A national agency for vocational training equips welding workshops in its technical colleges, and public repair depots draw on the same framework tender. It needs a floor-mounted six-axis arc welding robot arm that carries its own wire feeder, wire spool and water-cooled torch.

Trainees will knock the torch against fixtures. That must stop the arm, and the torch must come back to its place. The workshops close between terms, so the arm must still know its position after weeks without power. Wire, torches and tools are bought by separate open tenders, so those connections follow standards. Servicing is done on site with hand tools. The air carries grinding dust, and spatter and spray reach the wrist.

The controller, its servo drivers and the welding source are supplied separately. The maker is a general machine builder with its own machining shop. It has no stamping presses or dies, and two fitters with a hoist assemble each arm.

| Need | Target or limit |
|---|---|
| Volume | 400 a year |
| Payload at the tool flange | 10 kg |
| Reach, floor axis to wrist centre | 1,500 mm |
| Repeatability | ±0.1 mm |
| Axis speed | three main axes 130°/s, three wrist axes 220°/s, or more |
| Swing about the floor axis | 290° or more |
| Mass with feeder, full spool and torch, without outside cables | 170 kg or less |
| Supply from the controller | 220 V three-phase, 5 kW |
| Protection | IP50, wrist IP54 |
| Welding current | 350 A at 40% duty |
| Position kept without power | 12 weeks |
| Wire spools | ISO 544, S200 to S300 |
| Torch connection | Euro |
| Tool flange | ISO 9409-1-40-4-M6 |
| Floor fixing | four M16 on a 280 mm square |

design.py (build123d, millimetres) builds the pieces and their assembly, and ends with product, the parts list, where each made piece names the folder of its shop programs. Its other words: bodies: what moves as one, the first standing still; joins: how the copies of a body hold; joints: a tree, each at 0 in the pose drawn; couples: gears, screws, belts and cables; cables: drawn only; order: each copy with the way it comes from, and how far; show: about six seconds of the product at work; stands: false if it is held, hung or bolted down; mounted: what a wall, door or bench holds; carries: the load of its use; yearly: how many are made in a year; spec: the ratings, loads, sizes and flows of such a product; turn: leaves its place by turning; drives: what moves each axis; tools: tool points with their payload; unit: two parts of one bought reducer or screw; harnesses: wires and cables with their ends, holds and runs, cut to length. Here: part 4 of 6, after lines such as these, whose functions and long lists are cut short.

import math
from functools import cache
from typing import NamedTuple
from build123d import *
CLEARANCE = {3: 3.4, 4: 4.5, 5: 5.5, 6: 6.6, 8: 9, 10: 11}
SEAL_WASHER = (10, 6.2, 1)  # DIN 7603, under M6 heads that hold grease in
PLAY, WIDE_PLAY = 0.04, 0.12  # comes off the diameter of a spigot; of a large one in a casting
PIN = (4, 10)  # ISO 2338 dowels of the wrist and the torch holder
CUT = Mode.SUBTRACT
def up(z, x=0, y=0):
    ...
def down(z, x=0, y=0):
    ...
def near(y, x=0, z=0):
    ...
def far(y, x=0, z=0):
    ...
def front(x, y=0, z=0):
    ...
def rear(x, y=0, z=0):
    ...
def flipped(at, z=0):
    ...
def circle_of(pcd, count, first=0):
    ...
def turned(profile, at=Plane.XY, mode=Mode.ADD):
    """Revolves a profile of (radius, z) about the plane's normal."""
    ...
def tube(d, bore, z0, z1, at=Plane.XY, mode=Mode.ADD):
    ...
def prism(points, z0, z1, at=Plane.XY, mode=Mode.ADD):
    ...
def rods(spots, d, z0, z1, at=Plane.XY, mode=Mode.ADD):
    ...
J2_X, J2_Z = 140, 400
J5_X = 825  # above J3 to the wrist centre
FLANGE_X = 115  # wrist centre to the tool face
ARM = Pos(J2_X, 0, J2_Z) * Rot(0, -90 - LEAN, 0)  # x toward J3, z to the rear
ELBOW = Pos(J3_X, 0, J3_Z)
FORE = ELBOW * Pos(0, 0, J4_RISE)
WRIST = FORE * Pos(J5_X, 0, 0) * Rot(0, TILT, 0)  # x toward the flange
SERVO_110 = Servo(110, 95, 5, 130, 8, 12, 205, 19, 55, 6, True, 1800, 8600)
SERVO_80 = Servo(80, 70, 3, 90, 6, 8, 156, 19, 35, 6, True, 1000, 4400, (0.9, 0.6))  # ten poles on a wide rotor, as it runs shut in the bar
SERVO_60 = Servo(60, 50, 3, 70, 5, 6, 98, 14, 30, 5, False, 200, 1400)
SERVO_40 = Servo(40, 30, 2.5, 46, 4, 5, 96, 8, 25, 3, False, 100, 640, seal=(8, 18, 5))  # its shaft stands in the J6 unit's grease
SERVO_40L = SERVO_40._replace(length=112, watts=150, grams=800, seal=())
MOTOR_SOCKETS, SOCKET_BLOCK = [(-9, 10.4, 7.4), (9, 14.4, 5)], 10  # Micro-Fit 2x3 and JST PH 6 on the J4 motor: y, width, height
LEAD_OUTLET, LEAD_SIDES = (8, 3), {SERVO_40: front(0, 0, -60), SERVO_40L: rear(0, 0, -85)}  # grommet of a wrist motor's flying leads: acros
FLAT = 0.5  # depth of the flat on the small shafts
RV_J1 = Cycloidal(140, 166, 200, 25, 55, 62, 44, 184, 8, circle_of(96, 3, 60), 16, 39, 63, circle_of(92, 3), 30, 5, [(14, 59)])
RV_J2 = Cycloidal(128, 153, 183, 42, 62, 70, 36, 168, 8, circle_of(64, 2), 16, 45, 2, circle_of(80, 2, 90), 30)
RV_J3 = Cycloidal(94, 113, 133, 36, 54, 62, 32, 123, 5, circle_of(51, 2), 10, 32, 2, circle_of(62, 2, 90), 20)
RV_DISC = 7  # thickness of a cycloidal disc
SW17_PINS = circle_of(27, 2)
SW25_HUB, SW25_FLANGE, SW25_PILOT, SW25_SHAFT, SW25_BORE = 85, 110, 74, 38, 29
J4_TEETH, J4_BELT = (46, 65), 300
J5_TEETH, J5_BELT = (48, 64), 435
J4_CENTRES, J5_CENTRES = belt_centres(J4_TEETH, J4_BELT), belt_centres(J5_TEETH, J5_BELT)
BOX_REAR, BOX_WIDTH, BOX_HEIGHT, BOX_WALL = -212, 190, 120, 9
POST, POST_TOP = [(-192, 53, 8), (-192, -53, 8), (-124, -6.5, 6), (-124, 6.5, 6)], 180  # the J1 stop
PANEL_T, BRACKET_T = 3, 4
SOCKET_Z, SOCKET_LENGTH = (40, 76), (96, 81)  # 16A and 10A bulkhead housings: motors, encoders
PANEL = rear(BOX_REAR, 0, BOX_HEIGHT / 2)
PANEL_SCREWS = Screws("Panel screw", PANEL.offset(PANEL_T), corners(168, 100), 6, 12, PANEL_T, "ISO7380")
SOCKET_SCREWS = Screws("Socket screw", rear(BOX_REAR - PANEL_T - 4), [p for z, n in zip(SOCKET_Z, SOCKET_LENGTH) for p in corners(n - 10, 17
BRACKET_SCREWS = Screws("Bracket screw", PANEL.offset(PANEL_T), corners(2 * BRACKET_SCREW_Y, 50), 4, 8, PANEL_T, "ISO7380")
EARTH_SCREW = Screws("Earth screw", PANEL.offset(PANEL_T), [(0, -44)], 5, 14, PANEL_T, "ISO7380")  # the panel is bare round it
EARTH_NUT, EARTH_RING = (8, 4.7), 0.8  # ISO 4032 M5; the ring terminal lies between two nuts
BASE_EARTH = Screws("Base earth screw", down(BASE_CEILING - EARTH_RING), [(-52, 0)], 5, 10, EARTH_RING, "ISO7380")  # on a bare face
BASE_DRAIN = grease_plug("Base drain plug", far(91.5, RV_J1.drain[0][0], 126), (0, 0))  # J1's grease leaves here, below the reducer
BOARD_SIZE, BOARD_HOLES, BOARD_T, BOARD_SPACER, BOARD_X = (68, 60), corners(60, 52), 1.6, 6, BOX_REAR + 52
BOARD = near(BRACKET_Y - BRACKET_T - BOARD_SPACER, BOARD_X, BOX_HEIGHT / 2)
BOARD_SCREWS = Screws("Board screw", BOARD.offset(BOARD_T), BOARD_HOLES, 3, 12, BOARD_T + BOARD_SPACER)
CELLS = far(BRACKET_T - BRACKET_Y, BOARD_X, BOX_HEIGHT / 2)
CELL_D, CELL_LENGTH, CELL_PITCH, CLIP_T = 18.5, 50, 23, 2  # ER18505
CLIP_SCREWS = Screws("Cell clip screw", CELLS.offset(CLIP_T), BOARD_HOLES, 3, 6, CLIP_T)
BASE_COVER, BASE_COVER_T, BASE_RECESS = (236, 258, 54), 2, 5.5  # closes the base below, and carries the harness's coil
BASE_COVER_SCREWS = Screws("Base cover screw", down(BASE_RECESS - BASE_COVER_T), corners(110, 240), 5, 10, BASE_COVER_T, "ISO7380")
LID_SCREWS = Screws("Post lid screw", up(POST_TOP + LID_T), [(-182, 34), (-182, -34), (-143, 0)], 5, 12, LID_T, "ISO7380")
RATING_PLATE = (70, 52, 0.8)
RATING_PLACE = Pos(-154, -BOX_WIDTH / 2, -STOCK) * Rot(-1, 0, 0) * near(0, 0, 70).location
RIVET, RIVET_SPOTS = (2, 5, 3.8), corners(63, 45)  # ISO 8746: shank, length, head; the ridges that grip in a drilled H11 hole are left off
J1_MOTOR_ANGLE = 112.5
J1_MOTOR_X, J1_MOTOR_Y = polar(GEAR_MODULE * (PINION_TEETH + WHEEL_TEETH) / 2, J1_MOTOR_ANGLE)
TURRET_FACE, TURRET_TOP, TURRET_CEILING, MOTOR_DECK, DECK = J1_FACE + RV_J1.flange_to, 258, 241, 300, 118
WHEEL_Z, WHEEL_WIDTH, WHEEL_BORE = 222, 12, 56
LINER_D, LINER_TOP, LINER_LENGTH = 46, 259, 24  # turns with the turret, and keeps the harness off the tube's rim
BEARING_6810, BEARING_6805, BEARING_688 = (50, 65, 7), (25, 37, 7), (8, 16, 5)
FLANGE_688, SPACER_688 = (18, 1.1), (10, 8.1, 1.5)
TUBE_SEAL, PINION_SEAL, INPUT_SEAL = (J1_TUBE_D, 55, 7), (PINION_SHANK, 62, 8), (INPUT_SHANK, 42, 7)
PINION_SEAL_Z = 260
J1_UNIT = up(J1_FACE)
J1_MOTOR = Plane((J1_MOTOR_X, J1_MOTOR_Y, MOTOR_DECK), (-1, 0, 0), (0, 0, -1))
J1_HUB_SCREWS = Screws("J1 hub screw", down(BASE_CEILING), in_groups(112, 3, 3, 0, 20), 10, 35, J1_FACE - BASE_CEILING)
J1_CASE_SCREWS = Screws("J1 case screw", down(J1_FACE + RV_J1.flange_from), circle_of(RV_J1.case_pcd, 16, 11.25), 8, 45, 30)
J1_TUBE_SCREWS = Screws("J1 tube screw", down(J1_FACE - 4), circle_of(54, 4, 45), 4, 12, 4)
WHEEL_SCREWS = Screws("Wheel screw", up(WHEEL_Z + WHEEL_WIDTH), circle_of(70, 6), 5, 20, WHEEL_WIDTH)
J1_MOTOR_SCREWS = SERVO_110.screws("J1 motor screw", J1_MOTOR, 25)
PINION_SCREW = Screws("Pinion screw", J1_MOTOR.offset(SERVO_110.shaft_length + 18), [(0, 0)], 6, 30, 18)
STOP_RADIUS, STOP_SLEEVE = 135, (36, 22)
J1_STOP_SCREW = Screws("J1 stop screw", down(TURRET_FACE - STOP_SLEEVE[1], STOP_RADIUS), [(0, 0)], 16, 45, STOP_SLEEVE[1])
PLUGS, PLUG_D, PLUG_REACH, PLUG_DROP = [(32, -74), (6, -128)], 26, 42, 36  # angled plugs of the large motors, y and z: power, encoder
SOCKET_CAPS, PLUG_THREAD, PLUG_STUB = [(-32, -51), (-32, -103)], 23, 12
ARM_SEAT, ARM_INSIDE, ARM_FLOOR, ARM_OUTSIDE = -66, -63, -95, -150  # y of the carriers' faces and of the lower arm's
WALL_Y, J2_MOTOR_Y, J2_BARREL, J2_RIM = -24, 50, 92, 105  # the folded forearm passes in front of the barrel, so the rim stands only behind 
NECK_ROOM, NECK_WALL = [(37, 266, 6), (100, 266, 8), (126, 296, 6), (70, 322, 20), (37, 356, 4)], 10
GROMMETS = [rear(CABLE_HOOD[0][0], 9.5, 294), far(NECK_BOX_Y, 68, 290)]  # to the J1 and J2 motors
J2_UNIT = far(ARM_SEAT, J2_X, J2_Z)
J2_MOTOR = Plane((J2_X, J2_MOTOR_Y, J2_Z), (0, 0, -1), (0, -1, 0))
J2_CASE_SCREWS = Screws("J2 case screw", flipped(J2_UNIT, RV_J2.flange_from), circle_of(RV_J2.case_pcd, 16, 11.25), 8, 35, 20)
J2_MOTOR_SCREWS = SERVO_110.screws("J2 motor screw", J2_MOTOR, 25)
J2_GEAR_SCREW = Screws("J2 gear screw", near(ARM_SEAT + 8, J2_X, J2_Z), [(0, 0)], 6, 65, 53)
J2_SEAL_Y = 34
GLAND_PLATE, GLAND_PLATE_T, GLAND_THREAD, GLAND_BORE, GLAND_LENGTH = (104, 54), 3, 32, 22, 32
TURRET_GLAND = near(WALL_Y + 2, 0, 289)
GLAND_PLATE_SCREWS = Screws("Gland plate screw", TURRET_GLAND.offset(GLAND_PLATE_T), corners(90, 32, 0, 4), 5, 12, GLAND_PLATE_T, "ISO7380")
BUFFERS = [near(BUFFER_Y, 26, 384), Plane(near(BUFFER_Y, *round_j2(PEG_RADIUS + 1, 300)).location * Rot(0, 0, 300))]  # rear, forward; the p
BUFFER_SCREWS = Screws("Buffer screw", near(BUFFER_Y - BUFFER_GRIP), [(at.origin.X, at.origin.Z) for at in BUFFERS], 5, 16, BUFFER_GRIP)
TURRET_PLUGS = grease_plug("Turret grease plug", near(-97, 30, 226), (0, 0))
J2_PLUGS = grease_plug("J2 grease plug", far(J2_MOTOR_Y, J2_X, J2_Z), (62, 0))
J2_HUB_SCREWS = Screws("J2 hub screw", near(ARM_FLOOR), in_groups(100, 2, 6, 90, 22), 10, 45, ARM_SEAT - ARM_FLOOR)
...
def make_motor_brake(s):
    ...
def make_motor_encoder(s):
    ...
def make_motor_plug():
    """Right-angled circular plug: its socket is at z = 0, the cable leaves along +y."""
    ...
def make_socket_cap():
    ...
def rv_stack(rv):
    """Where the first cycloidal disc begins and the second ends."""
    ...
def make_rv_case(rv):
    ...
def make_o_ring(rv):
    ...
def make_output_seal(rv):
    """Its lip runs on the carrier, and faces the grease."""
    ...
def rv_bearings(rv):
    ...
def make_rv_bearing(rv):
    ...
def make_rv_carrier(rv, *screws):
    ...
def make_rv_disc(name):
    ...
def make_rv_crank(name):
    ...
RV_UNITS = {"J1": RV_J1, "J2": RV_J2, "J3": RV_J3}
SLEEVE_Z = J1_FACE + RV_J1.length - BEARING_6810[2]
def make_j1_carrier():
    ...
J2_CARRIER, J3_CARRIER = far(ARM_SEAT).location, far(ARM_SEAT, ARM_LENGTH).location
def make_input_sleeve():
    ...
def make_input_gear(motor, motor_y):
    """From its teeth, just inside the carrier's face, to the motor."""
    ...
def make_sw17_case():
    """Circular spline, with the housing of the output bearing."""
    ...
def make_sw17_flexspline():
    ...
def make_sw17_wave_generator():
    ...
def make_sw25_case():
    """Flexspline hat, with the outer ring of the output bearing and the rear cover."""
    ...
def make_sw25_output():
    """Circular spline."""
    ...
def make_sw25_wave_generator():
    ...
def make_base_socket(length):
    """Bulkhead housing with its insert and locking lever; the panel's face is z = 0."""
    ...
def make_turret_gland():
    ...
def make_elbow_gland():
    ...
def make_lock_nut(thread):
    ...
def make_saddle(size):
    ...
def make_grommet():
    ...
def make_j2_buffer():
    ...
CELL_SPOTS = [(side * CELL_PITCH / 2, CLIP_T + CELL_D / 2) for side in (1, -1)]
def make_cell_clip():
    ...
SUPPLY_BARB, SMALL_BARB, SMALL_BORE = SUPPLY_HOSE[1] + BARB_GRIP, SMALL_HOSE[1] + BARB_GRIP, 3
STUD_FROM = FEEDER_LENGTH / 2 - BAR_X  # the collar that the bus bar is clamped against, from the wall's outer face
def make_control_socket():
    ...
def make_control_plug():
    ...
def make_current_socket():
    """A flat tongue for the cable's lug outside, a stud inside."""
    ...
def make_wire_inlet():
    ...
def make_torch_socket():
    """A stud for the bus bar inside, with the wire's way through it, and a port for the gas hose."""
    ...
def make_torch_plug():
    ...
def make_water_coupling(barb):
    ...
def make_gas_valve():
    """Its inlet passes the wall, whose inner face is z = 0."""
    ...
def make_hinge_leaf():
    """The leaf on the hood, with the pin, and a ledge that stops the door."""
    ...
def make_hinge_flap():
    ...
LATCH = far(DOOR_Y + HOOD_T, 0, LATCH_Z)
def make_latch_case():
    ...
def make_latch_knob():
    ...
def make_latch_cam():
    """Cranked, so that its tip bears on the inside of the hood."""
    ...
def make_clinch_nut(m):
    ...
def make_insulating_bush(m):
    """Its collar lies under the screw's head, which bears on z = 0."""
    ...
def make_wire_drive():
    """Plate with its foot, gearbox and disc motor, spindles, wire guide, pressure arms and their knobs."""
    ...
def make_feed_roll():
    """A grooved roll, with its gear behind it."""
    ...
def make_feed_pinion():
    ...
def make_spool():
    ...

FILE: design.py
def make_spool_spindle():
    with BuildPart() as spindle:
        turned([(0, -6), (8, -6), (8, 0), (30, 0), (30, 14), (10, 14), (10, SPOOL_SEAT + SPOOL_WIDTH), (16, SPOOL_SEAT + SPOOL_WIDTH), (16, SPOOL_SEAT + SPOOL_WIDTH + 10), (0, SPOOL_SEAT + SPOOL_WIDTH + 10)])
        SPINDLE_SCREWS.seen_from(SPOOL.location).thread_holes()
    return spindle.part


HUB_THREAD_SPAN = (SPOOL_SEAT + HUB_CLAMPS[0] - 4, SPOOL_SEAT + HUB_CLAMPS[1] + 14)


def make_spool_hub():
    (start, end), brake, rim = HUB_THREAD_SPAN, SPOOL_SEAT + SPOOL_WIDTH - 0.02, DRIVE_PIN[0] + 7
    with BuildPart() as hub:
        turned([(10.04, 14.02), (28, 14.02), (28, SPOOL_SEAT - 6), (rim, SPOOL_SEAT - 6), (rim, SPOOL_SEAT), (HUB_D / 2, SPOOL_SEAT), (HUB_D / 2, start), (HUB_THREAD / 2, start), (HUB_THREAD / 2, end),
                (18, end), (18, brake), (10.04, brake)])
        rods([(DRIVE_PIN[0], 0)], DRIVE_PIN[1], SPOOL_SEAT, SPOOL_SEAT + DRIVE_PIN[2])
    return hub.part


def make_spool_nut():
    with BuildPart() as nut:
        tube(72, HUB_THREAD, 0, 14)
        rods(circle_of(80, 8), 16, 3, 14, mode=CUT)
    return nut.part


SENSOR_PLACE, SENSOR_GLAND = front(FLANGE_X).location, front(MOUNT_D / 2, 0, 8)
SENSOR_DECK, SENSOR_HEAD_D = 21, 47


def make_shock_sensor_case():
    """It has the pilot and dowel hole of ISO 9409-1-40-4-M6."""
    r, screws = MOUNT_D / 2, MOUNT_SCREWS.seen_from(SENSOR_PLACE)
    with BuildPart() as case:
        turned([(0, -4), (TOOL_RECESS / 2 - PLAY / 2, -4, 0.6), (TOOL_RECESS / 2 - PLAY / 2, 0), (r, 0, 0.6), (r, MOUNT_LENGTH - 3, 0.6), (r - 1.6, MOUNT_LENGTH - 3), (r - 1.6, SENSOR_DECK), (0, SENSOR_DECK)])
        tube(8, 0, -1, 5, SENSOR_GLAND)
        prism([(0, 1 - r), (0, -r - 14, 4), (10, -r - 14, 4), (10, 1 - r)], -1.5, 1.5, Plane((0, 0, 0), (0, 0, 1), (-1, 0, 0)))  # eye for a cable tie
        rods([(-r - 9, 5)], 4, -2, 2, front(0), CUT)
        with Locations((0, 0, SENSOR_BALL)):
            Sphere(8.05, mode=CUT)
        tube(8.5, 0, SENSOR_BALL, SENSOR_DECK, mode=CUT)
        rods(screws.spots, 11, screws.grip, MOUNT_LENGTH, mode=CUT)
        screws.drill(CLEARANCE[6], 0, screws.grip)
        rods(DOWEL_SPOT, TOOL_DOWEL + 0.02, 0, 9, mode=CUT)
    return case.part


def make_shock_sensor_head():
    under = SENSOR_DECK + round(SENSOR_HEAD_D / 2 * math.sin(math.radians(SENSOR_TILT)), 1) + 0.1
    with BuildPart() as head:
        tube(SENSOR_HEAD_D, 0, under, MOUNT_LENGTH)
        tube(6, 0, SENSOR_BALL, under)
        with Locations((0, 0, SENSOR_BALL)):
            Sphere(8)
        rods([SENSOR_PIN], PIN[0] - 0.02, MOUNT_LENGTH, MOUNT_LENGTH + 4)
        tube(12, 0, MOUNT_LENGTH - 4.5, MOUNT_LENGTH, mode=CUT)
        rods(MOUNT_SCREWS.spots, 11, under, MOUNT_LENGTH, mode=CUT)
        HOLDER_SCREWS.seen_from(SENSOR_PLACE).thread_holes()
    return head.part


TORCH_REAR, TORCH_SHOULDER, BOOT_LIP = -22, -28, 34  # the cable ends just behind the clamp, in a socket that holds the boot's lip
TORCH_EAR, SIDE_PORT_LENGTH = 29, 16  # the service hoses and the shock sensor's lead come to an ear on the far side
TORCH_SIDE_PORT = Plane((0, TORCH_EAR, -24), z_dir=(-0.5, 0.5, -0.7))
BOOT_D, BOOT_BORE, BOOT_RADIUS, BOOT_BEND, BOOT_SIDE = 40, 29, 160, 18, 34


def make_torch_handle():
    x, y, pin = TORCH_KEY
    with BuildPart() as handle:
        turned([(3, TORCH_REAR), (BOOT_LIP / 2, TORCH_REAR), (BOOT_LIP / 2, TORCH_SHOULDER), (BOOT_D / 2, TORCH_SHOULDER), (BOOT_D / 2, -CLAMP_LENGTH / 2), (TORCH_GRIP / 2 - 0.01, -CLAMP_LENGTH / 2),
                (TORCH_GRIP / 2 - 0.01, 20), (15, 20), (15, 44), (NECK_D / 2 + 0.02, 44), (NECK_D / 2 + 0.02, 24), (3, 24)])
        prism([(-11, 15), (11, 15), (11, TORCH_EAR + 11, 10), (-11, TORCH_EAR + 11, 10)], TORCH_SHOULDER, -CLAMP_LENGTH / 2)
        rods([(0, 0)], 17, 0, SIDE_PORT_LENGTH, TORCH_SIDE_PORT)
        rods([(x, y)], 8, -CLAMP_LENGTH / 2 - 8, -CLAMP_LENGTH / 2)
        rods([(x, y)], pin - 0.02, -CLAMP_LENGTH / 2, 5 - CLAMP_LENGTH / 2)
        tube(BOOT_LIP, 0, TORCH_SHOULDER, TORCH_REAR, mode=CUT)
    return handle.part


def make_torch_boot():
    bend = Rot(0, 0, BOOT_SIDE) * Pos(0, -BOOT_RADIUS, TORCH_SHOULDER)
    with BuildPart() as boot:
        with BuildSketch(up(TORCH_SHOULDER).rotated((0, 0, BOOT_SIDE + 90))):
            Circle(BOOT_D / 2)
            Circle(BOOT_BORE / 2, mode=CUT)
        revolve(axis=Axis(bend.position, -Plane(bend).x_dir), revolution_arc=BOOT_BEND)
        fillet(boot.faces().filter_by(GeomType.PLANE).sort_by(Axis.Z)[0].outer_wire().edges(), 3)
        tube(BOOT_LIP, BOOT_BORE, TORCH_SHOULDER, TORCH_REAR)
    return boot.part


def make_torch_nut():
    with BuildPart() as nut:
        turned([(15, 21), (19.5, 21, 1), (19.5, 46), (15, 53), (11.2, 53), (11.2, 48), (15, 48)])
        rods(circle_of(41, 16), 4, 21, 46, mode=CUT)
    return nut.part


def make_torch_neck():
    with BuildPart() as neck:
        turned([(3, 24.5), (NECK_D / 2, 24.5), (NECK_D / 2, 44), (14, 44), (14, 48), (10.5, 48), (10.5, 70), (NECK_D / 2, 74), (NECK_D / 2, NECK_STRAIGHT), (3, NECK_STRAIGHT)])
        with BuildSketch(up(NECK_STRAIGHT)):
            Circle(NECK_D / 2)
            Circle(3, mode=CUT)
        revolve(axis=Axis((NECK_RADIUS, 0, NECK_STRAIGHT), (0, 1, 0)), revolution_arc=NECK_BEND)
        turned([(3, -NECK_END), (NECK_D / 2, -NECK_END), (NECK_D / 2, 16), (5, 16), (5, 42), (3, 42)], Plane(NOZZLE))
        rods([(0, 24)], 2, -6, 6, Plane(NOZZLE * front(0).location), CUT)  # gas holes
    return neck.part


def make_gas_nozzle():
    with BuildPart() as nozzle:
        turned([(NECK_D / 2, 0), (10, 0), (11, 4), (11, 20), (12, 21), (12, 40), (8, NOZZLE_LENGTH), (6.5, NOZZLE_LENGTH), (9.5, 40), (7, 16), (NECK_D / 2, 16)])
    return nozzle.part


def make_contact_tip():
    with BuildPart() as tip:
        turned([(0.6, 35), (3, 35), (3, 42), (4, 42), (4, 62), (2, NOZZLE_LENGTH - 1), (0.6, NOZZLE_LENGTH - 1)])
    return tip.part


# ---------------------------------------------------------------- assembly
MOTORS = {SERVO_110: [J1_MOTOR.location, J2_MOTOR.location], SERVO_80: [ELBOW * J3_MOTOR.location], SERVO_60: [ELBOW * J4_MOTOR.location], SERVO_40L: [FORE * J5_MOTOR.location], SERVO_40: [WRIST * J6_MOTOR.location]}
REDUCERS = {"J1": J1_UNIT.location, "J2": ARM * J2_CARRIER, "J3": ARM * J3_CARRIER}
WRIST_UNITS = [FORE * J5_UNIT.location, WRIST * J6_UNIT.location]
FORK_SIDES = [FORE * side.location for side in (near(-FORK_HALF, J5_X), far(FORK_HALF, J5_X))]
FEEDER_REAR, FEEDER_FRONT = -FEEDER_LENGTH / 2, FEEDER_LENGTH / 2


def in_motors(size, piece, *heights):
    return [place * Pos(0, 0, z) * piece(size) for place in MOTORS[size] for z in heights or (0,)]


def motor_bearings(size):
    return in_motors(size, make_motor_bearing, -3 - size.shaft / 2, size.at(0.56) - size.shaft / 2)


def on_sockets(spots, piece, lift=0):
    return [place * Plane((SERVO_110.frame / 2 + lift, y, z), (0, 1, 0), (1, 0, 0)).location * piece for place in MOTORS[SERVO_110] for y, z in spots]


def main_bearings(name):
    return [REDUCERS[name] * Pos(0, 0, z) * make_rv_bearing(RV_UNITS[name]) for z in rv_bearings(RV_UNITS[name])]


def discs(name):
    return [REDUCERS[name] * Pos(0, 0, rv_stack(RV_UNITS[name])[0] + z) * make_rv_disc(name) for z in (0.5, RV_DISC + 1)]


def cranks(name):
    return [REDUCERS[name] * Pos(*spot) * make_rv_crank(name) for spot in RV_UNITS[name].cranks]


def set_screw_on(place, shaft):
    return lambda blank: place * front(shaft / 2 - FLAT + 6, 0, blank.cuts[0].at.origin.Z).location * make_set_screw()


def under(screws, piece, frame=Location(), depth=0):
    return [frame * screws.at.location * Pos(x, y, -depth) * piece for x, y in screws.spots]


def clinch_nuts(screws, sheet=CHASSIS_T):
    return [FEEDER * screws.seat.location * Pos(x, y, -sheet) * Rot(180, 0, 0) * make_clinch_nut(screws.m) for x, y in screws.spots]


# the screws that have a sealing washer or a tie mount under their heads, each with its frame
WORLD = Location()

UNDER = {
    "Seal washer": [(TURRET_PLUGS, WORLD), (J2_PLUGS, WORLD), (BASE_DRAIN, WORLD), (ARM_DRAINS, ARM), (NOSE_PLUGS, ELBOW), (NOSE_SCREW, ELBOW), (J3_PLUG, ELBOW), (J3_GEAR_SCREW, ELBOW), (J2_GEAR_SCREW, WORLD), (PINION_SCREW, WORLD)],
    "Saddle": [(ARM_SADDLES, ARM), (ELBOW_SADDLE, ELBOW), (PLATE_SADDLE, ELBOW), (FORK_SADDLE, FORE), (BASE_SADDLE, WORLD), (SERVICE_SADDLE, ARM), (FOREARM_SADDLE, FORE)],
    "Heavy saddle": [(DRESS_SADDLES, ARM), (TURRET_SADDLE, WORLD)],
}


def all_under(name, piece, depth):
    return [copy for screws, frame in UNDER[name] for copy in under(screws, piece, frame, depth)]


def beneath(*groups):
    """The names of the washers or tie mounts under these screws."""
    names = [group.name for group in groups]
    return [f"{name}-{k}" for name, rows in UNDER.items() for k, owner in enumerate((screws.name for screws, _ in rows for _ in screws.spots), 1) if owner in names]


def rear_port(port, out=0):
    return FEEDER * rear(FEEDER_REAR - out, *port[:2]).location


def front_port(port, out=0):
    return FEEDER * front(FEEDER_FRONT + out, *port[:2]).location


NUT_INSIDE, BAR_NUT = -CHASSIS_T - 5, -STUD_FROM - BAR[1] - 5

if __name__ == "__main__":
    fork_cover, gasket, panel_bracket, feeder_post, spool_spacer, peg = make_fork_cover(), make_fork_gasket(), make_panel_bracket(), make_feeder_post(), make_spool_spacer(), make_stop_peg()
    assembly = Compound(children=[
        Location() * make_base(),  # Base-1
        down(BASE_RECESS).location * make_base_cover(),  # Base cover-1
        *BASE_COVER_SCREWS.placed(),  # Base cover screw
        Pos(0, 0, POST_TOP) * make_post_lid(),  # Post lid-1
        *LID_SCREWS.placed(),  # Post lid screw
        RATING_PLACE * make_rating_plate(),  # Rating plate-1
        *[RATING_PLACE * Pos(x, y, RATING_PLATE[2]) * make_rivet() for x, y in RIVET_SPOTS],  # Rivet
        *BASE_DRAIN.placed(),  # Base drain plug
        *BASE_EARTH.placed(),  # Base earth screw
        PANEL.location * make_rear_panel(),  # Rear panel-1
        *PANEL_SCREWS.placed(),  # Panel screw
        rear(BOX_REAR - PANEL_T, 0, SOCKET_Z[0]).location * make_base_socket(SOCKET_LENGTH[0]),  # Motor socket-1
        rear(BOX_REAR - PANEL_T, 0, SOCKET_Z[1]).location * Rot(0, 0, 180) * make_base_socket(SOCKET_LENGTH[1]),  # Encoder socket-1
        *SOCKET_SCREWS.placed(),  # Socket screw
        *EARTH_SCREW.placed(),  # Earth screw
        *[PANEL.location * Pos(*EARTH_SCREW.spots[0], -z) * make_nut(EARTH_SCREW.m, *EARTH_NUT) for z in (EARTH_NUT[1], 2 * EARTH_NUT[1] + EARTH_RING)],  # Earth nut
        *[front(BOX_REAR, 0, BOX_HEIGHT / 2).location * Rot(0, 0, turn) * panel_bracket for turn in (0, 180)],  # Panel bracket
        *BRACKET_SCREWS.placed(),  # Bracket screw
        BOARD.location * make_encoder_board(),  # Encoder board-1
        *[BOARD.location * Pos(x, y, -BOARD_SPACER) * make_ring(6, 3.2, BOARD_SPACER) for x, y in BOARD_HOLES],  # Board spacer
        *BOARD_SCREWS.placed(),  # Board screw
        CELLS.location * make_cell_clip(),  # Cell clip-1
        *CLIP_SCREWS.placed(),  # Cell clip screw
        *[CELLS.location * front(-CELL_LENGTH / 2, y, z).location * make_ring(CELL_D, 0, CELL_LENGTH) for y, z in CELL_SPOTS],  # Backup cell
        *BASE_SADDLE.placed(),  # Base saddle screw

        J1_UNIT.location * make_rv_case(RV_J1),  # J1 reducer case-1
        J1_UNIT.location * make_output_seal(RV_J1),  # J1 output seal-1
        J1_UNIT.location * make_o_ring(RV_J1),  # J1 O-ring-1
        J1_UNIT.location * make_j1_carrier(),  # J1 carrier-1
        *main_bearings("J1"),  # J1 main bearing
        *discs("J1"),  # J1 cycloidal disc
        *cranks("J1"),  # J1 crankshaft
        Pos(0, 0, SLEEVE_Z) * Rot(0, 0, WHEEL_TURN) * make_input_sleeve(),  # J1 input gear-1
        Pos(0, 0, SLEEVE_Z) * make_ring(BEARING_6810[1], BEARING_6810[0] + 0.06, BEARING_6810[2]),  # J1 input bearing-1
        Pos(0, 0, TURRET_CEILING) * make_inner_ring(BEARING_6810),  # Sleeve bearing inner ring-1
        Pos(0, 0, TURRET_CEILING) * make_outer_ring(BEARING_6810),  # Sleeve bearing outer ring-1
        Pos(0, 0, WHEEL_Z) * Rot(0, 0, WHEEL_TURN) * make_centre_wheel(),  # Centre wheel-1
        *WHEEL_SCREWS.placed(Rot(0, 0, WHEEL_TURN)),  # Wheel screw
        J1_TUBE_PLACE * make_j1_cable_tube(),  # J1 cable tube-1
        *J1_TUBE_SCREWS.placed(),  # J1 tube screw
        *J1_HUB_SCREWS.placed(),  # J1 hub screw
        *J1_CASE_SCREWS.placed(),  # J1 case screw
        Location() * make_turret(),  # Turret-1
        Pos(0, 0, LINER_TOP - LINER_LENGTH) * make_j1_tube_liner(),  # J1 tube liner-1
        *[at.offset(-NECK_WALL).location * make_grommet() for at in GROMMETS],  # Grommet
        Pos(0, 0, TURRET_CEILING + 8) * make_lip_seal(TUBE_SEAL),  # Tube seal-1
        Pos(J1_MOTOR_X, J1_MOTOR_Y, PINION_SEAL_Z) * make_lip_seal(PINION_SEAL),  # Pinion seal-1
        PINION_PLACE * make_pinion(),  # Pinion-1
        *PINION_SCREW.placed(),  # Pinion screw
        *J1_MOTOR_SCREWS.placed(),  # J1 motor screw
        J1_STOP_SCREW.seat.location * make_ring(STOP_SLEEVE[0], J1_STOP_SCREW.m + 0.2, STOP_SLEEVE[1]),  # J1 buffer-1
        *J1_STOP_SCREW.placed(),  # J1 stop screw
        *TURRET_PLUGS.placed(),  # Turret grease plug
        *J2_PLUGS.placed(),  # J2 grease plug
        TURRET_GLAND.location * make_gland_plate(),  # Gland plate-1
        *GLAND_PLATE_SCREWS.placed(),  # Gland plate screw
        TURRET_GLAND.offset(GLAND_PLATE_T).location * make_turret_gland(),  # Turret gland-1
        TURRET_GLAND.offset(-5).location * make_lock_nut(GLAND_THREAD),  # Gland nut-1
        *[at.location * make_j2_buffer() for at in BUFFERS],  # J2 buffer
        *BUFFER_SCREWS.placed(),  # Buffer screw

        *in_motors(SERVO_110, make_motor_case),  # Main motor case
        *[place * Rot(0, 0, turn) * make_motor_rotor(SERVO_110) for place, turn in zip(MOTORS[SERVO_110], (-J1_MOTOR_ANGLE, 0))],  # Main motor rotor
        *in_motors(SERVO_110, make_motor_stator, SERVO_110.at(0.53)),  # Main motor stator
        *motor_bearings(SERVO_110),  # Main motor bearing
        *in_motors(SERVO_110, make_motor_brake, SERVO_110.at(0.8)),  # Main motor brake
        *in_motors(SERVO_110, make_motor_encoder),  # Main motor encoder
        *on_sockets(PLUGS, make_motor_plug()),  # Motor plug
        *on_sockets(SOCKET_CAPS, make_socket_cap(), 1),  # Socket cap

        J2_UNIT.location * make_rv_case(RV_J2),  # J2 reducer case-1
        J2_UNIT.location * make_output_seal(RV_J2),  # J2 output seal-1
        J2_UNIT.location * make_o_ring(RV_J2),  # J2 O-ring-1
        REDUCERS["J2"] * make_rv_carrier(RV_J2, J2_HUB_SCREWS.seen_from(J2_CARRIER)),  # J2 carrier-1
        *main_bearings("J2"),  # J2 main bearing
        *discs("J2"),  # J2 cycloidal disc
        *cranks("J2"),  # J2 crankshaft
        flipped(J2_MOTOR, J2_MOTOR_Y - ARM_SEAT - 2).location * make_input_gear(SERVO_110, J2_MOTOR_Y),  # J2 input gear-1
        *J2_GEAR_SCREW.placed(),  # J2 gear screw
        far(J2_SEAL_Y, J2_X, J2_Z).location * make_lip_seal(INPUT_SEAL),  # Input seal-1
        *J2_CASE_SCREWS.placed(),  # J2 case screw
        *J2_MOTOR_SCREWS.placed(),  # J2 motor screw
        ARM * make_lower_arm(),  # Lower arm-1
        *J2_HUB_SCREWS.placed(ARM),  # J2 hub screw
        *J3_HUB_SCREWS.placed(ARM),  # J3 hub screw
        *under(PEG_SCREWS, peg, ARM, PEG_SCREWS.grip),  # Stop peg
        *PEG_SCREWS.placed(ARM),  # Peg screw
        *under(J3_STOP_SCREWS, make_ring(J3_SLEEVE[0], J3_STOP_SCREWS.m + 0.2, J3_SLEEVE[1]), ARM, J3_STOP_SCREWS.grip),  # J3 buffer
        *J3_STOP_SCREWS.placed(ARM),  # J3 stop screw
        *ARM_DRAINS.placed(ARM),  # Arm drain plug
        *ARM_EARTH.placed(ARM),  # Arm earth screw
        *ARM_PLUGS.placed(ARM),  # Tooling hole plug
        *ARM_SADDLES.placed(ARM),  # Arm saddle screw
        *DRESS_SADDLES.placed(ARM),  # Dress saddle screw

        ELBOW * J3_UNIT.location * make_rv_case(RV_J3),  # J3 reducer case-1
        ELBOW * J3_UNIT.location * make_output_seal(RV_J3),  # J3 output seal-1
        ELBOW * J3_UNIT.location * make_o_ring(RV_J3),  # J3 O-ring-1
        REDUCERS["J3"] * make_rv_carrier(RV_J3, J3_HUB_SCREWS.seen_from(J3_CARRIER)),  # J3 carrier-1
        *main_bearings("J3"),  # J3 main bearing
        *discs("J3"),  # J3 cycloidal disc
        *cranks("J3"),  # J3 crankshaft
        ELBOW * flipped(J3_MOTOR, J3_MOTOR_Y - ARM_SEAT - 2).location * make_input_gear(SERVO_80, J3_MOTOR_Y),  # J3 input gear-1
        *J3_GEAR_SCREW.placed(ELBOW),  # J3 gear screw
        ELBOW * J3_ADAPTER_PLACE * make_j3_motor_adapter(),  # J3 motor adapter-1
        ELBOW * J3_ADAPTER_PLACE * Pos(0, 0, 24) * make_lip_seal(INPUT_SEAL),  # Input seal-2
        *in_motors(SERVO_80, make_motor_case),  # J3 motor case
        *in_motors(SERVO_80, make_motor_rotor),  # J3 motor rotor
        *in_motors(SERVO_80, make_motor_stator, SERVO_80.at(0.53)),  # J3 motor stator
        *motor_bearings(SERVO_80),  # J3 motor bearing
        *in_motors(SERVO_80, make_motor_brake, SERVO_80.at(0.8)),  # J3 motor brake
        *in_motors(SERVO_80, make_motor_encoder),  # J3 motor encoder
        *J3_MOTOR_SCREWS.placed(ELBOW),  # J3 motor screw
        *J3_CASE_SCREWS.placed(ELBOW),  # J3 case screw
        ELBOW * make_elbow(),  # Elbow-1
        ELBOW * CAP_PLACE * make_barrel_cap(),  # Barrel cap-1
        *CAP_SCREWS.placed(ELBOW),  # Barrel cap screw
        ELBOW * SEAM.location * make_elbow_cover(),  # Elbow cover-1
        *COVER_SCREWS.placed(ELBOW),  # Elbow cover screw
        ELBOW * ELBOW_GLAND.location * make_elbow_gland(),  # Elbow gland-1
        *GLAND_RING_SCREWS.placed(ELBOW),  # Gland ring screw
        *NOSE_PLUGS.placed(ELBOW),  # Nose plug
        *NOSE_SCREW.placed(ELBOW),  # Nose screw
        *J3_PLUG.placed(ELBOW),  # J3 grease plug

        ELBOW * J4_UNIT.location * make_sw25_case(),  # J4 flexspline-1
        ELBOW * J4_UNIT.location * make_sw25_output(),  # J4 circular spline-1
        ELBOW * J4_UNIT.offset(20).location * make_ring(94, 76.06, 10),  # J4 crossed roller bearing-1
        ELBOW * J4_UNIT.location * make_sw25_wave_generator(),  # J4 wave generator-1
        *J4_CASE_SCREWS.placed(ELBOW),  # J4 case screw
        *in_motors(SERVO_60, make_motor_case),  # J4 motor case
        *in_motors(SERVO_60, make_motor_rotor),  # J4 motor rotor
        *in_motors(SERVO_60, make_motor_stator, SERVO_60.at(0.53)),  # J4 motor stator
        *motor_bearings(SERVO_60),  # J4 motor bearing
        *in_motors(SERVO_60, make_motor_brake, SERVO_60.at(0.8)),  # J4 motor brake
        *in_motors(SERVO_60, make_motor_encoder),  # J4 motor encoder
        *J4_MOTOR_SCREWS.placed(ELBOW),  # J4 motor screw
        ELBOW * flipped(J4_PLATE_SCREWS.at).location * make_j4_motor_plate(),  # J4 motor plate-1
        *J4_PLATE_SCREWS.placed(ELBOW),  # J4 plate screw
        ELBOW * J4_MOTOR_PULLEY_PLACE * make_j4_motor_pulley(),  # J4 motor pulley-1
        ELBOW * J4_PULLEY_PLACE * make_j4_pulley(),  # J4 pulley-1
        set_screw_on(ELBOW * J4_MOTOR_PULLEY_PLACE, SERVO_60.shaft)(J4_MOTOR_PULLEY),  # Set screw-1
        set_screw_on(ELBOW * J4_PULLEY_PLACE, SW25_SHAFT)(J4_PULLEY),  # Set screw-2
        ELBOW * J4_MOTOR.offset(J4_BELT_X - J4_LUGS + J4_PLATE_T).location * make_belt(J4_TEETH, J4_CENTRES),  # J4 belt-1
        FORE * COLLAR_PLACE * make_collar(),  # Collar-1
        *J4_HUB_SCREWS.placed(FORE),  # J4 hub screw
        FORE * J4_TUBE_PLACE * make_j4_cable_tube(),  # J4 cable tube-1
        *J4_TUBE_SCREWS.placed(FORE),  # J4 tube screw

        FORE * make_forearm(),  # Forearm-1
        *ROOT_SCREWS.placed(FORE),  # Forearm screw
        *[side * gasket for side in FORK_SIDES],  # Fork gasket
        *[side * Pos(0, 0, GASKET_GAP) * fork_cover for side in FORK_SIDES],  # Fork cover
        *NEAR_COVER_SCREWS.placed(FORE),  # Wire cover screw
        *FAR_COVER_SCREWS.placed(FORE),  # Belt cover screw
        *in_motors(SERVO_40L, make_motor_case),  # J5 motor case
        *in_motors(SERVO_40L, make_motor_rotor),  # J5 motor rotor
        *in_motors(SERVO_40L, make_motor_stator, SERVO_40L.at(0.53)),  # J5 motor stator
        *motor_bearings(SERVO_40L),  # J5 motor bearing
        *in_motors(SERVO_40L, make_motor_brake, SERVO_40L.at(0.8)),  # J5 motor brake
        *in_motors(SERVO_40L, make_motor_encoder),  # J5 motor encoder
        *J5_MOTOR_SCREWS.placed(FORE),  # J5 motor screw
        FORE * J5_MOTOR.location * make_j5_motor_plate(),  # J5 motor plate-1
        *J5_PLATE_SCREWS.placed(FORE),  # J5 plate screw
        FORE * J5_MOTOR_PULLEY_PLACE * make_j5_motor_pulley(),  # J5 motor pulley-1
        set_screw_on(FORE * J5_MOTOR_PULLEY_PLACE, SERVO_40.shaft)(J5_MOTOR_PULLEY),  # Set screw-3
        FORE * far(J5_BELT_Y, J5_MOTOR_X).location * make_belt(J5_TEETH, J5_CENTRES),  # J5 belt-1
        FORE * J5_UNIT.offset(J5_PULLEY_FROM).location * make_j5_pulley(),  # J5 pulley-1
        FORE * J5_UNIT.offset(J5_SHAFT_FROM).location * make_j5_shaft(),  # J5 shaft-1
        *J5_SHAFT_SCREW.placed(FORE),  # J5 shaft screw
        FORE * J5_CAP_PLACE * make_j5_bearing_cap(),  # J5 bearing cap-1
        *[FORE * J5_UNIT.offset(z).location * make_inner_ring(BEARING_688) for z in J5_BEARINGS],  # Pulley bearing inner ring
        *[FORE * at.location * make_flanged_ring() for at in (J5_UNIT.offset(J5_BEARINGS[0]), flipped(J5_UNIT, J5_BEARINGS[1] + BEARING_688[2]))],  # Pulley bearing outer ring
        *[FORE * J5_UNIT.offset(z - SPACER_688[2]).location * make_ring(*SPACER_688) for z in J5_BEARINGS],  # Bearing spacer
        *[place * make_sw17_case() for place in WRIST_UNITS],  # Wrist circular spline
        *[place * make_sw17_flexspline() for place in (WRIST * far(J5_FACE).location, WRIST_UNITS[1])],  # Wrist flexspline
        *[place * Pos(0, 0, 4) * make_ring(54, 34.06, 7) for place in WRIST_UNITS],  # Wrist crossed roller bearing
        *[place * make_sw17_wave_generator() for place in WRIST_UNITS],  # Wrist wave generator
        *J5_CASE_SCREWS.placed(FORE),  # J5 case screw
        FORE * TRUNNION_PLACE * make_trunnion(),  # Trunnion-1
        *TRUNNION_SCREWS.placed(FORE),  # Trunnion screw
        WRIST * far(-WRIST_HALF).location * make_inner_ring(BEARING_6805),  # Trunnion bearing inner ring-1
        WRIST * far(-WRIST_HALF).location * make_outer_ring(BEARING_6805),  # Trunnion bearing outer ring-1
        WRIST * make_wrist_body(),  # Wrist body-1
        *J5_HUB_SCREWS.placed(WRIST),  # J5 hub screw
        *[WRIST * far(J5_FACE - J5_HUB_SCREWS.grip).location * Pos(*spot) * make_dowel(*PIN) for spot in SW17_PINS],  # J5 hub dowel
        WRIST * J6_MOTOR.offset(-WRIST_GASKET_T).location * make_wrist_gasket(),  # Wrist gasket-1
        WRIST * J6_ADAPTER_PLACE * make_j6_motor_adapter(),  # J6 motor adapter-1
        *J6_ADAPTER_SCREWS.placed(WRIST),  # J6 adapter screw
        *in_motors(SERVO_40, make_motor_case),  # J6 motor case
        *in_motors(SERVO_40, make_motor_rotor),  # J6 motor rotor
        *in_motors(SERVO_40, make_motor_stator, SERVO_40.at(0.53)),  # J6 motor stator
        *motor_bearings(SERVO_40),  # J6 motor bearing
        *in_motors(SERVO_40, make_motor_brake, SERVO_40.at(0.8)),  # J6 motor brake
        *in_motors(SERVO_40, make_motor_encoder),  # J6 motor encoder
        *in_motors(SERVO_40, make_motor_seal),  # J6 motor seal
        *J6_MOTOR_SCREWS.placed(WRIST),  # J6 motor screw
        *J6_SHAFT_SCREW.placed(WRIST),  # J6 shaft screw
        *J6_CASE_SCREWS.placed(WRIST),  # J6 case screw

        WRIST * TOOL_FLANGE_PLACE * make_tool_flange(),  # Tool flange-1
        *J6_HUB_SCREWS.placed(WRIST),  # J6 hub screw

        WRIST * front(FLANGE_X - DOWEL_LENGTH / 2, *DOWEL_SPOT[0]).location * make_dowel(TOOL_DOWEL, DOWEL_LENGTH),  # Dowel-1
        WRIST * SENSOR_PLACE * make_shock_sensor_case(),  # Shock sensor case-1
        WRIST * SENSOR_PLACE * make_shock_sensor_head(),  # Shock sensor head-1
        *MOUNT_SCREWS.placed(WRIST),  # Mount screw
        WRIST * front(FLANGE_X + MOUNT_LENGTH - 4).location * make_torch_insulator(),  # Torch insulator-1
        WRIST * TORCH * make_torch_holder(),  # Torch holder-1
        *[WRIST * front(HOLDER_X - PIN[1] / 2, *spot).location * make_dowel(*PIN) for spot in HOLDER_PINS],  # Holder dowel
        *HOLDER_SCREWS.placed(WRIST),  # Holder screw
        *under(HOLDER_SCREWS, make_insulating_bush(5), WRIST),  # Holder bush
        *CLAMP_SCREWS.placed(WRIST * TORCH),  # Clamp screw
        WRIST * TORCH * make_torch_handle(),  # Torch body-1
        WRIST * TORCH * make_torch_boot(),  # Torch boot-1
        WRIST * TORCH * make_torch_nut(),  # Torch nut-1
        WRIST * TORCH * make_torch_neck(),  # Torch neck-1
        WRIST * TORCH * NOZZLE * make_contact_tip(),  # Contact tip-1
        WRIST * TORCH * NOZZLE * make_gas_nozzle(),  # Gas nozzle-1

        ELBOW * Pos(0, 0, ELBOW_PADS) * make_feeder_plate(),  # Feeder plate-1
        *FEEDER_PLATE_SCREWS.placed(ELBOW),  # Feeder plate screw
        ELBOW * GUIDE_SCREWS.at.offset(-GUIDE_T).location * make_conduit_guide(),  # Conduit guide-1
        *GUIDE_SCREWS.placed(ELBOW),  # Guide screw
        *[FEEDER * Pos(x, y, -FEEDER_BOARD_T - FEEDER_POST[1]) * feeder_post for x, y in FEEDER_FEET],  # Feeder post
        FEEDER * Pos(0, 0, -FEEDER_BOARD_T) * make_insulating_board(),  # Insulating board-1
        FEEDER * make_feeder_chassis(),  # Feeder chassis-1
        FEEDER * Pos(0, 0, CHASSIS_T) * make_feeder_front(),  # Feeder front-1
        *FRONT_SCREWS.placed(FEEDER),  # Feeder front screw
        *FEEDER_SCREWS.placed(FEEDER),  # Feeder screw
        FEEDER * down(FEEDER_HEIGHT).location * make_feeder_hood(),  # Feeder hood-1
        *NEAR_HOOD_SCREWS.placed(FEEDER),  # Near hood screw
        *FAR_HOOD_SCREWS.placed(FEEDER),  # Far hood screw
        *ROOF_SCREWS.placed(FEEDER),  # Roof screw
        *clinch_nuts(ROOF_SCREWS),  # Roof nut
        *EDGE_SCREWS.placed(FEEDER),  # Board edge screw
        FEEDER * DOOR_PLACE * make_feeder_door(),  # Feeder door-1
        FEEDER * make_hinge_leaf(),  # Hinge leaf-1
        FEEDER * make_hinge_flap(),  # Hinge flap-1
        *HINGE_SCREWS.placed(FEEDER),  # Hinge screw
        *DOOR_SCREWS.placed(FEEDER),  # Door screw
        *[*clinch_nuts(HINGE_SCREWS, HOOD_T), *clinch_nuts(DOOR_SCREWS, HOOD_T)],  # Hinge nut
        FEEDER * LATCH.location * make_latch_case(),  # Latch case-1
        FEEDER * LATCH.offset(-HOOD_T - 5).location * make_lock_nut(LATCH_THREAD),  # Latch nut-1
        FEEDER * LATCH.location * make_latch_knob(),  # Latch knob-1
        FEEDER * LATCH.location * make_latch_cam(),  # Latch cam-1
        FEEDER * make_wire_drive(),  # Wire drive-1
        FEEDER * far(0, 0, ROLLS[0][1]).location * make_feed_pinion(),  # Feed pinion-1
        *[FEEDER * far(0, x, z).location * make_feed_roll() for x, z in ROLLS],  # Feed roll
        *clinch_nuts(DRIVE_SCREWS),  # Drive nut
        *clinch_nuts(FRONT_SCREWS),  # Front nut
        *[*clinch_nuts(NEAR_HOOD_SCREWS), *clinch_nuts(FAR_HOOD_SCREWS)],  # Hood nut
        *under(FEEDER_SCREWS, make_insulating_bush(6), FEEDER),  # Feeder bush
        *DRIVE_SCREWS.placed(FEEDER),  # Wire drive screw
        rear_port(CONTROL_PORT) * make_control_socket(),  # Control socket-1
        rear_port(CONTROL_PORT, 3) * make_control_plug(),  # Control plug-1
        rear_port(CONTROL_PORT, NUT_INSIDE) * make_lock_nut(CONTROL_PORT[2]),  # Control socket nut-1
        rear_port(CURRENT_PORT) * make_current_socket(),  # Current socket-1
        rear_port(CURRENT_PORT, NUT_INSIDE) * make_lock_nut(CURRENT_PORT[2]),  # Current socket nut-1
        *CURRENT_BOLT.placed(FEEDER),  # Current bolt
        FEEDER * flipped(CURRENT_BOLT.at, -TONGUE[1] - LUG_T).location * make_nut(CURRENT_BOLT.m, *LUG_NUT),  # Lug nut-1
        FEEDER * far(BAR_Y, 0, CURRENT_PORT[1]).location * make_bus_bar(),  # Bus bar-1
        *[place * make_lock_nut(STUD) for place in (rear_port(CURRENT_PORT, BAR_NUT), front_port(TORCH_PORT, BAR_NUT))],  # Bar nut
        rear_port(GAS_PORT, -CHASSIS_T) * make_gas_valve(),  # Gas valve-1
        rear_port(WIRE_PORT) * make_wire_inlet(),  # Wire inlet-1
        *[front_port(port) * make_water_coupling(SMALL_BARB) for port in WATER_PORTS],  # Water coupling
        *[rear_port(port) * make_water_coupling(SUPPLY_BARB) for port in WATER_INLETS],  # Water inlet
        *[place * make_lock_nut(GAS_PORT[2]) for place in (*(front_port(p, NUT_INSIDE) for p in WATER_PORTS), *(rear_port(p, NUT_INSIDE) for p in (*WATER_INLETS, WIRE_PORT)), rear_port(GAS_PORT))],  # Fitting nut
        front_port(TORCH_PORT) * make_torch_socket(),  # Torch socket-1
        front_port(TORCH_PORT, NUT_INSIDE) * make_lock_nut(TORCH_PORT[2]),  # Torch socket nut-1
        front_port(TORCH_PORT, 4) * make_torch_plug(),  # Torch plug-1

        SPOOL_ARM_PLACE * make_spool_arm(),  # Spool arm-1
        *[near(SPOOL_ARM_Y, x, SPOOL_ARM_SCREWS.at.origin.Z).location * spool_spacer for x, _ in SPOOL_ARM_SCREWS.spots],  # Spool spacer
        CONDUIT_POST_AT.location * make_conduit_post(),  # Conduit post-1
        CONDUIT_POST_AT.offset(CONDUIT_EYE + CONDUIT_D / 2 + 6).location * make_set_screw(),  # Set screw-4
        *CONDUIT_POST_SCREW.placed(),  # Conduit post screw
        *SPOOL_ARM_SCREWS.placed(),  # Spool arm screw
        near(SPOOL_ARM_Y, *SPOOL_ARM_TIP).location * Rot(0, 0, -6) * make_guide_link(),  # Guide link-1
        *LINK_SCREW.placed(),  # Link screw
        SPOOL.location * make_spool_spindle(),  # Spool spindle-1
        *SPINDLE_SCREWS.placed(),  # Spindle screw
        SPOOL.location * make_spool_hub(),  # Spool hub-1
        SPOOL.offset(SPOOL_SEAT).location * make_spool(),  # Spool-1
        SPOOL.offset(SPOOL_SEAT + SPOOL_WIDTH).location * make_spool_nut(),  # Spool nut-1

        *all_under("Seal washer", make_ring(*SEAL_WASHER), SEAL_WASHER[2]),  # Seal washer
        *all_under("Saddle", make_saddle(SADDLE), SADDLE_FLOOR),  # Saddle
        *all_under("Heavy saddle", make_saddle(HEAVY_SADDLE), SADDLE_FLOOR),  # Heavy saddle
        *SERVICE_SADDLE.placed(ARM),  # Service saddle screw
        *ELBOW_SADDLE.placed(ELBOW),  # Elbow saddle screw
        *PLATE_SADDLE.placed(ELBOW),  # Plate saddle screw
        *FORK_SADDLE.placed(FORE),  # Fork saddle screw
        *FOREARM_SADDLE.placed(FORE),  # Forearm saddle screw
        *TURRET_SADDLE.placed(),  # Turret saddle screw
    ])


# ---------------------------------------------------------------- wiring
# The cabinet (380 V, 50 Hz, 5 kVA) is left out: its two-channel emergency stop drops the drives' contactor and the brake supply.
# Rails: 220 V three-phase from six servo drivers, through the motor socket, rated (and at the joint's peak torque):
#        J1 6 (10.7) A, J2 6 (16.2) A, J3 4.5 (13.4) A, J4 1.7 (5.1) A, J5 1.6 (3.2) A, J6 1.1 (3.3) A. J2 and J3 have two 10 A contacts a phase.
#        24 V from the drivers' fused brake outputs, through the encoder socket, with one return: J1, J2 0.6 A, J3 0.45 A, J4 to J6 0.3 A.
#        Earth from the motor socket's frame, to the rear panel, the base, the lower arm and every motor's case.
#        5 V 0.6 A from the cabinet, through the encoder socket and the board's fuse, to six encoders; each has its own RS-485 pair to its driver.
#        The encoder cables' screens go through pin 6 of their plugs to the board, which earths them on its bracket and passes them on to the cabinet.
#        3.6 V from two cells on the board keeps the encoders counting.
#        24 V from the welding source, fused there, through the control cable: feed motor 3.5 A, gas valve 0.25 A.
#        Welding current 350 A at 40% duty: one cable with a bolted lug, the bus bar, the torch cable.
#        24 V from the controller's stop input, through the service bundle, to the shock sensor's break contact.
BOARD_HEADERS = {"J1": (16, 14, 0), "J2": (-22, -4, 90), "J3": (-9, -4, 90), "J4": (25, -6, 0), "J5": (25, -15, 0)}  # x, y, turn
LINK_NETS = ["+5VIN", "GND", *(f"SD{axis}{pole}" for axis in range(1, 7) for pole in "AB"), "SCREEN"]
BRAKE_NETS = [*(f"BK{axis}+" for axis in range(1, 7)), "BK-"]
MOTOR_AMPS = {1: (6, 0.6), 2: (6, 0.6), 3: (4.5, 0.45), 4: (1.7, 0.3), 5: (1.6, 0.3), 6: (1.1, 0.3)}
MOTOR_MM2 = {1: 1.5, 2: 2.5, 3: 1.5, 4: 0.5, 5: 0.34, 6: 0.34}
PHASE_PINS = {1: [1], 2: [4, 7], 3: [10, 13], 4: [16], 5: [19], 6: [22]}  # of U; V and W follow
X, Y, Z = Vector(1, 0, 0), Vector(0, 1, 0), Vector(0, 0, 1)


def encoder_nets(axis):
    return ["+5V", "GND", f"SD{axis}A", f"SD{axis}B", "VBAT", "SCREEN"]


def encoder_cores(axis):
    return list(zip(encoder_nets(axis), ("red", "black", "blue", "violet", "orange", "grey"), (0.1, 0.1, 0.02, 0.02, 0.001, 0)))


def motor_cores(axis):
    phase, brake = MOTOR_AMPS[axis]
    return list(zip((f"U{axis}", f"V{axis}", f"W{axis}", "PE", f"BK{axis}+", "BK-"), ("brown", "black", "grey", "green-yellow", "red", "blue"), (phase, phase, phase, 0, brake, brake)))


def cable(kind, cores, start, end, first=1, last=1, **more):
    return {"kind": kind, "from": start, "to": end, "cores": [[net, str(first + k), str(last + k), colour, amps] for k, (net, colour, amps) in enumerate(cores)], **more}


def hose(size, start, end, colour="blue"):
    return {"kind": f"{colour} PU hose {size[0]}x{size[1]}", "d": size[0], "from": start, "to": end}


def way(frame, *points):
    return [(frame * Pos(*point)).position for point in points]


def heading(frame, direction):
    return ((frame * Pos(*direction)).position - frame.position).normalized()


def end(on, by, frame, at, out, row=None, **more):
    return {**({"on": on} if on else {}), "by": by, "at": way(frame, at)[0], "out": heading(frame, out), **({"row": heading(frame, row)} if row else {}), **more}


def hold(frame, at, along, **how):
    return {**how, "at": way(frame, at)[0], "along": heading(frame, along)}


def tied(screws, frame, bundle, k=0, bridge=1):
    copy = beneath(screws)[k]
    _, _, height, place, *_ = HEAVY_SADDLE if "Heavy" in copy else SADDLE
    return hold(frame * screws.at.location * Pos(*screws.spots[k]), (bridge * place, 0, height - SADDLE_FLOOR + bundle / 2), X, tie=copy)


def angled_plug(axis, k):
    y, z = PLUGS[k]
    return end(f"Main motor case-{axis}", "M23 6", MOTORS[SERVO_110][axis - 1], (SERVO_110.frame / 2 + PLUG_REACH, y, z + PLUG_DROP), Z, drawn=f"Motor plug-{2 * axis - 1 + k}", keyed=("power insert", "signal insert")[k], fitted_in_place=True)


def motor_socket(name, s, k):
    return end(f"{name} motor case-1", ("Micro-Fit 2x3", "JST PH 6")[k], MOTORS[s][0], (s.frame / 2 + 5, MOTOR_SOCKETS[k][0], s.at(0.82) + SOCKET_BLOCK), Z, Y)


def motor_leads(axis, phases, encoder):
    """A motor's own flying leads, to a power and a signal plug."""
    power = [[net, f"power.{k}", f"motor.{k}", f"{'AWG26' if net[0] == 'B' and axis > 3 else phases} {colour} PTFE", amps] for k, (net, colour, amps) in enumerate(motor_cores(axis), 1)]  # 600 V insulation
    return {"wires": power, "cables": [cable("3x2x0.08 screened robot cable", encoder_cores(axis), "signal", "motor", 1, 7, d=encoder)]}


# under the elbow's cover; the wrist's plugs pass the bores of J4 and J5
INLINE_PLUGS = {"J3 power": (-18, 37, 108), "J3 signal": (-20, 43, 88), "J5 power": (-24, -42, 114), "J5 signal": (-26, -43, 100), "J6 power": (-26, -27, 85.5), "J6 signal": (-26, -43, 85.5)}
BRAKE_PLUG = (-108, 68, 58)


def inline_plug(name, out, mates):
    kind = "Mega-Fit 2x3" if name == "J3 power" else "Micro-Fit 2x3" if "power" in name else "DF11 2x3"
    return end("Elbow-1", kind, ELBOW, INLINE_PLUGS[name], out, Y, mates=mates, keyed=f"sleeve marked {name}")


def motor_wires(axis):
    """A phase with two contacts is spliced in the base; earth and the brake's return come from a splice too."""
    splice, pins, mm2, cores = "base splice" if axis < 3 else "elbow splice", PHASE_PINS[axis], MOTOR_MM2[axis], motor_cores(axis)
    phases = [f"J{axis} splice.{k + 1}" if pins[1:] else f"motors.{pins[0] + k}" for k in range(3)]
    doubled = [[net, f"motors.{pin + k}", phases[k], f"1 mm2 {colour} flex 600 V", amps / 2] for k, (net, colour, amps) in enumerate(cores[:3]) for pin in pins if pins[1:]]
    starts, brake = [*phases, f"{splice}.1", f"{splice}.3" if axis == 3 else f"brakes.{axis}", f"{splice}.2"], "1.5" if axis == 3 else "0.34"  # J3's plug takes no finer wire
    return doubled + [[net, start, f"J{axis} power.{k}", f"{brake if net[0] == 'B' else mm2} mm2 {colour} PTFE", amps] for k, (start, (net, colour, amps)) in enumerate(zip(starts, cores), 1)]


def sleeved(cover, *via):
    return {"via": list(via), "cover": cover}


SOCKET_BACK = BOX_REAR - PANEL_T + 12
GREY, GREEN, ORANGE = "grey sleeve 19", "light green sleeve 37", "orange sleeve 23"
ARM_HARNESS = {
    "name": "Arm", "after": "@rear panel",
    # pins 26 and 27 are the two earth screws on the frame of the 25-pole insert
    "ends": {"motors": end("Rear panel-1", "heavy-duty 27", WORLD, (SOCKET_BACK, 0, SOCKET_Z[0]), X, Y, drawn="Motor socket-1", amps=10, mm2=2.5, fitted_in_place=True),
             "brakes": end("Panel bracket-1", "Micro-Fit 2x4", WORLD, BRAKE_PLUG, -Z, X, mates="Encoder link.brakes"),
             "axes 1-3": {"board": "Encoder board-1", "ref": "J2"}, "axes 4-6": {"board": "Encoder board-1", "ref": "J3"},
             **{f"J{axis} {kind}": angled_plug(axis, k) for axis in (1, 2) for k, kind in enumerate(("power", "signal"))},
             **{f"J4 {kind}": motor_socket("J4", SERVO_60, k) for k, kind in enumerate(("power", "signal"))},
             **{name: inline_plug(name, X, f"{name[:2]} leads.{name[3:]}") for name in INLINE_PLUGS},
             "earth": end("Earth nut-1", "ring M5", PANEL.location, (*EARTH_SCREW.spots[0], -EARTH_NUT[1]), X, -Z),
             "base earth": end("Base earth screw-1", "ring M5", BASE_EARTH.seat.location, (*BASE_EARTH.spots[0], 0), (0.2, 1, 0), Z),
             "arm earth": end("Arm earth screw-1", "ring M5", ARM * ARM_EARTH.seat.location, (*ARM_EARTH.spots[0], 0), (-1, -0.4, 0), Z),
             **{name: hold(WORLD, at, X, by="splice") for name, at in (("base splice", (-162, -26, 22)), ("J2 splice", (-166, -44, 22)), ("J3 splice", (-166, -54, 30)))},
             "elbow splice": hold(ELBOW, (62, -22, 72), -Z, by="splice", body="elbow")},
    # The harness is tied to the panel's bracket, and coils in the base: that takes J1's twist, and lets the panel come out to change the cells.
    "holds": {"base": tied(BASE_SADDLE, WORLD, 22),
              "J1 top": hold(WORLD, (0, 2, TURRET_TOP - 12), Z), **{f"J{k} fork": hold(at.location, (0, 0, -2), Z, by=f"Grommet-{k}") for k, at in enumerate(GROMMETS, 1)},
              "turret gland": hold(TURRET_GLAND.location, (0, 0, GLAND_PLATE_T + GLAND_LENGTH - 4), Z, by="Turret gland-1"),
              "shoulder": tied(ARM_SADDLES, ARM, 20), "arm top": tied(ARM_SADDLES, ARM, 20, 1, -1),
              "elbow gland": hold(ELBOW * ELBOW_GLAND.location, (0, 0, GLAND_PLATE_T + GLAND_LENGTH - 4), -Z, by="Elbow gland-1"),
              "elbow fork": hold(ELBOW * ELBOW_GLAND.location, (0, 0, -10), -Z)},
    "runs": [["motors", 126, "base"], ["earth", 162, (-176, -20, 16), (-140, -56, 38), "base"], ["base splice", 78, "base"], ["J2 splice", 80, "base"], ["J3 splice", 75, "base"],
             ["brakes", 190, (-116, 50, 24), (-140, 0, 24), (-140, -40, 34), "base"], ["base earth", 165, (-52, -32, 104), (-76, -40, 88), (-124, -46, 70), "base"], ["axes 1-3", 172, (-172, -14, 52), "base"], ["axes 4-6", 160, (-162, -14, 52), "base"],
             ["base", 890, (-40, -78, 20), (50, -70, 18), (86, 0, 18), (44, 76, 18), (-44, 74, 22), (-76, 6, 34), (-36, -46, 48), (24, -36, 58), (26, 2, 78), (4, 6, 115), "J1 top"],
             ["J1 top", 75, (-8, 8, 280), "J1 fork"], sleeved("grey sleeve", "J1 fork", 190, (-100, 20, 300), (-126, 74, 296), "J1 power"), ["J1 fork", 195, (-96, 16, 306), (-128, 62, 330), "J1 signal"],
             ["J1 top", 125, (14, 8, 280), (52, 14, 290), "J2 fork"], sleeved("grey sleeve", "J2 fork", 165, (100, 72, 270), (150, 52, 282), "J2 power"), ["J2 fork", 140, (80, 86, 292), "J2 signal"],
             ["J1 top", 84, (0, -4, 278), "turret gland"],
             sleeved(GREY, "turret gland", 386, (12, -110, 280), (58, -150, 268), (112, -174, 288), (150, -168, 340), (146, -130, 384), "shoulder", 474, *way(ARM, (150, -108, 0), (380, -108, 0)),
                     "arm top", 410, *way(ARM, (534, -132, 12)), (-202, -172, 851), (-242, -165, 893), (-207, -155, 939), (-127, -150, 961), "elbow gland"),
             ["arm earth", 110, *way(ARM, (-22, -108, 14), (0, -112, 6)), "shoulder"],
             ["elbow gland", 41, "elbow fork"],
             *(["elbow fork", length, name] for name, length in (("J3 power", 130), ("J3 signal", 140), ("J4 power", 68), ("J4 signal", 90), ("J5 power", 80), ("J5 signal", 86), ("J6 power", 92), ("J6 signal", 92), ("elbow splice", 66)))],
    "wires": [*(wire for axis in MOTOR_AMPS for wire in motor_wires(axis)),
              *(["PE", start, finish, f"{mm2} mm2 green-yellow flex"] for start, finish, mm2 in (("motors.27", "earth.1", 2.5), ("motors.26", "base splice.1", 2.5), ("base splice.1", "base earth.1", 2.5),
                                                                                              ("base splice.1", "arm earth.1", 1.5), ("base splice.1", "elbow splice.1", 1.5))),
              ["BK-", "brakes.7", "base splice.2", "0.75 mm2 blue flex", 2.55], ["BK-", "base splice.2", "elbow splice.2", "0.5 mm2 blue flex", 1.35], ["BK3+", "brakes.3", "elbow splice.3", "0.34 mm2 red PTFE", 0.45]],
    "cables": [cable("3x2x0.14 screened robot cable", encoder_cores(axis), "axes 1-3" if axis < 4 else "axes 4-6", f"J{axis} signal", (axis - 1) % 3 * 6 + 1) for axis in MOTOR_AMPS],
}


def lead_plugs(axis):
    return {kind: inline_plug(f"J{axis} {kind}", -X, f"Arm.J{axis} {kind}") for kind in ("power", "signal")}


def outlet(name, s):
    return end(f"{name} motor case-1", "lead", MOTORS[s][0] * LEAD_SIDES[s].location, (0, 0, s.frame / 2 + LEAD_OUTLET[1]), Z, X, pitch=0.6)
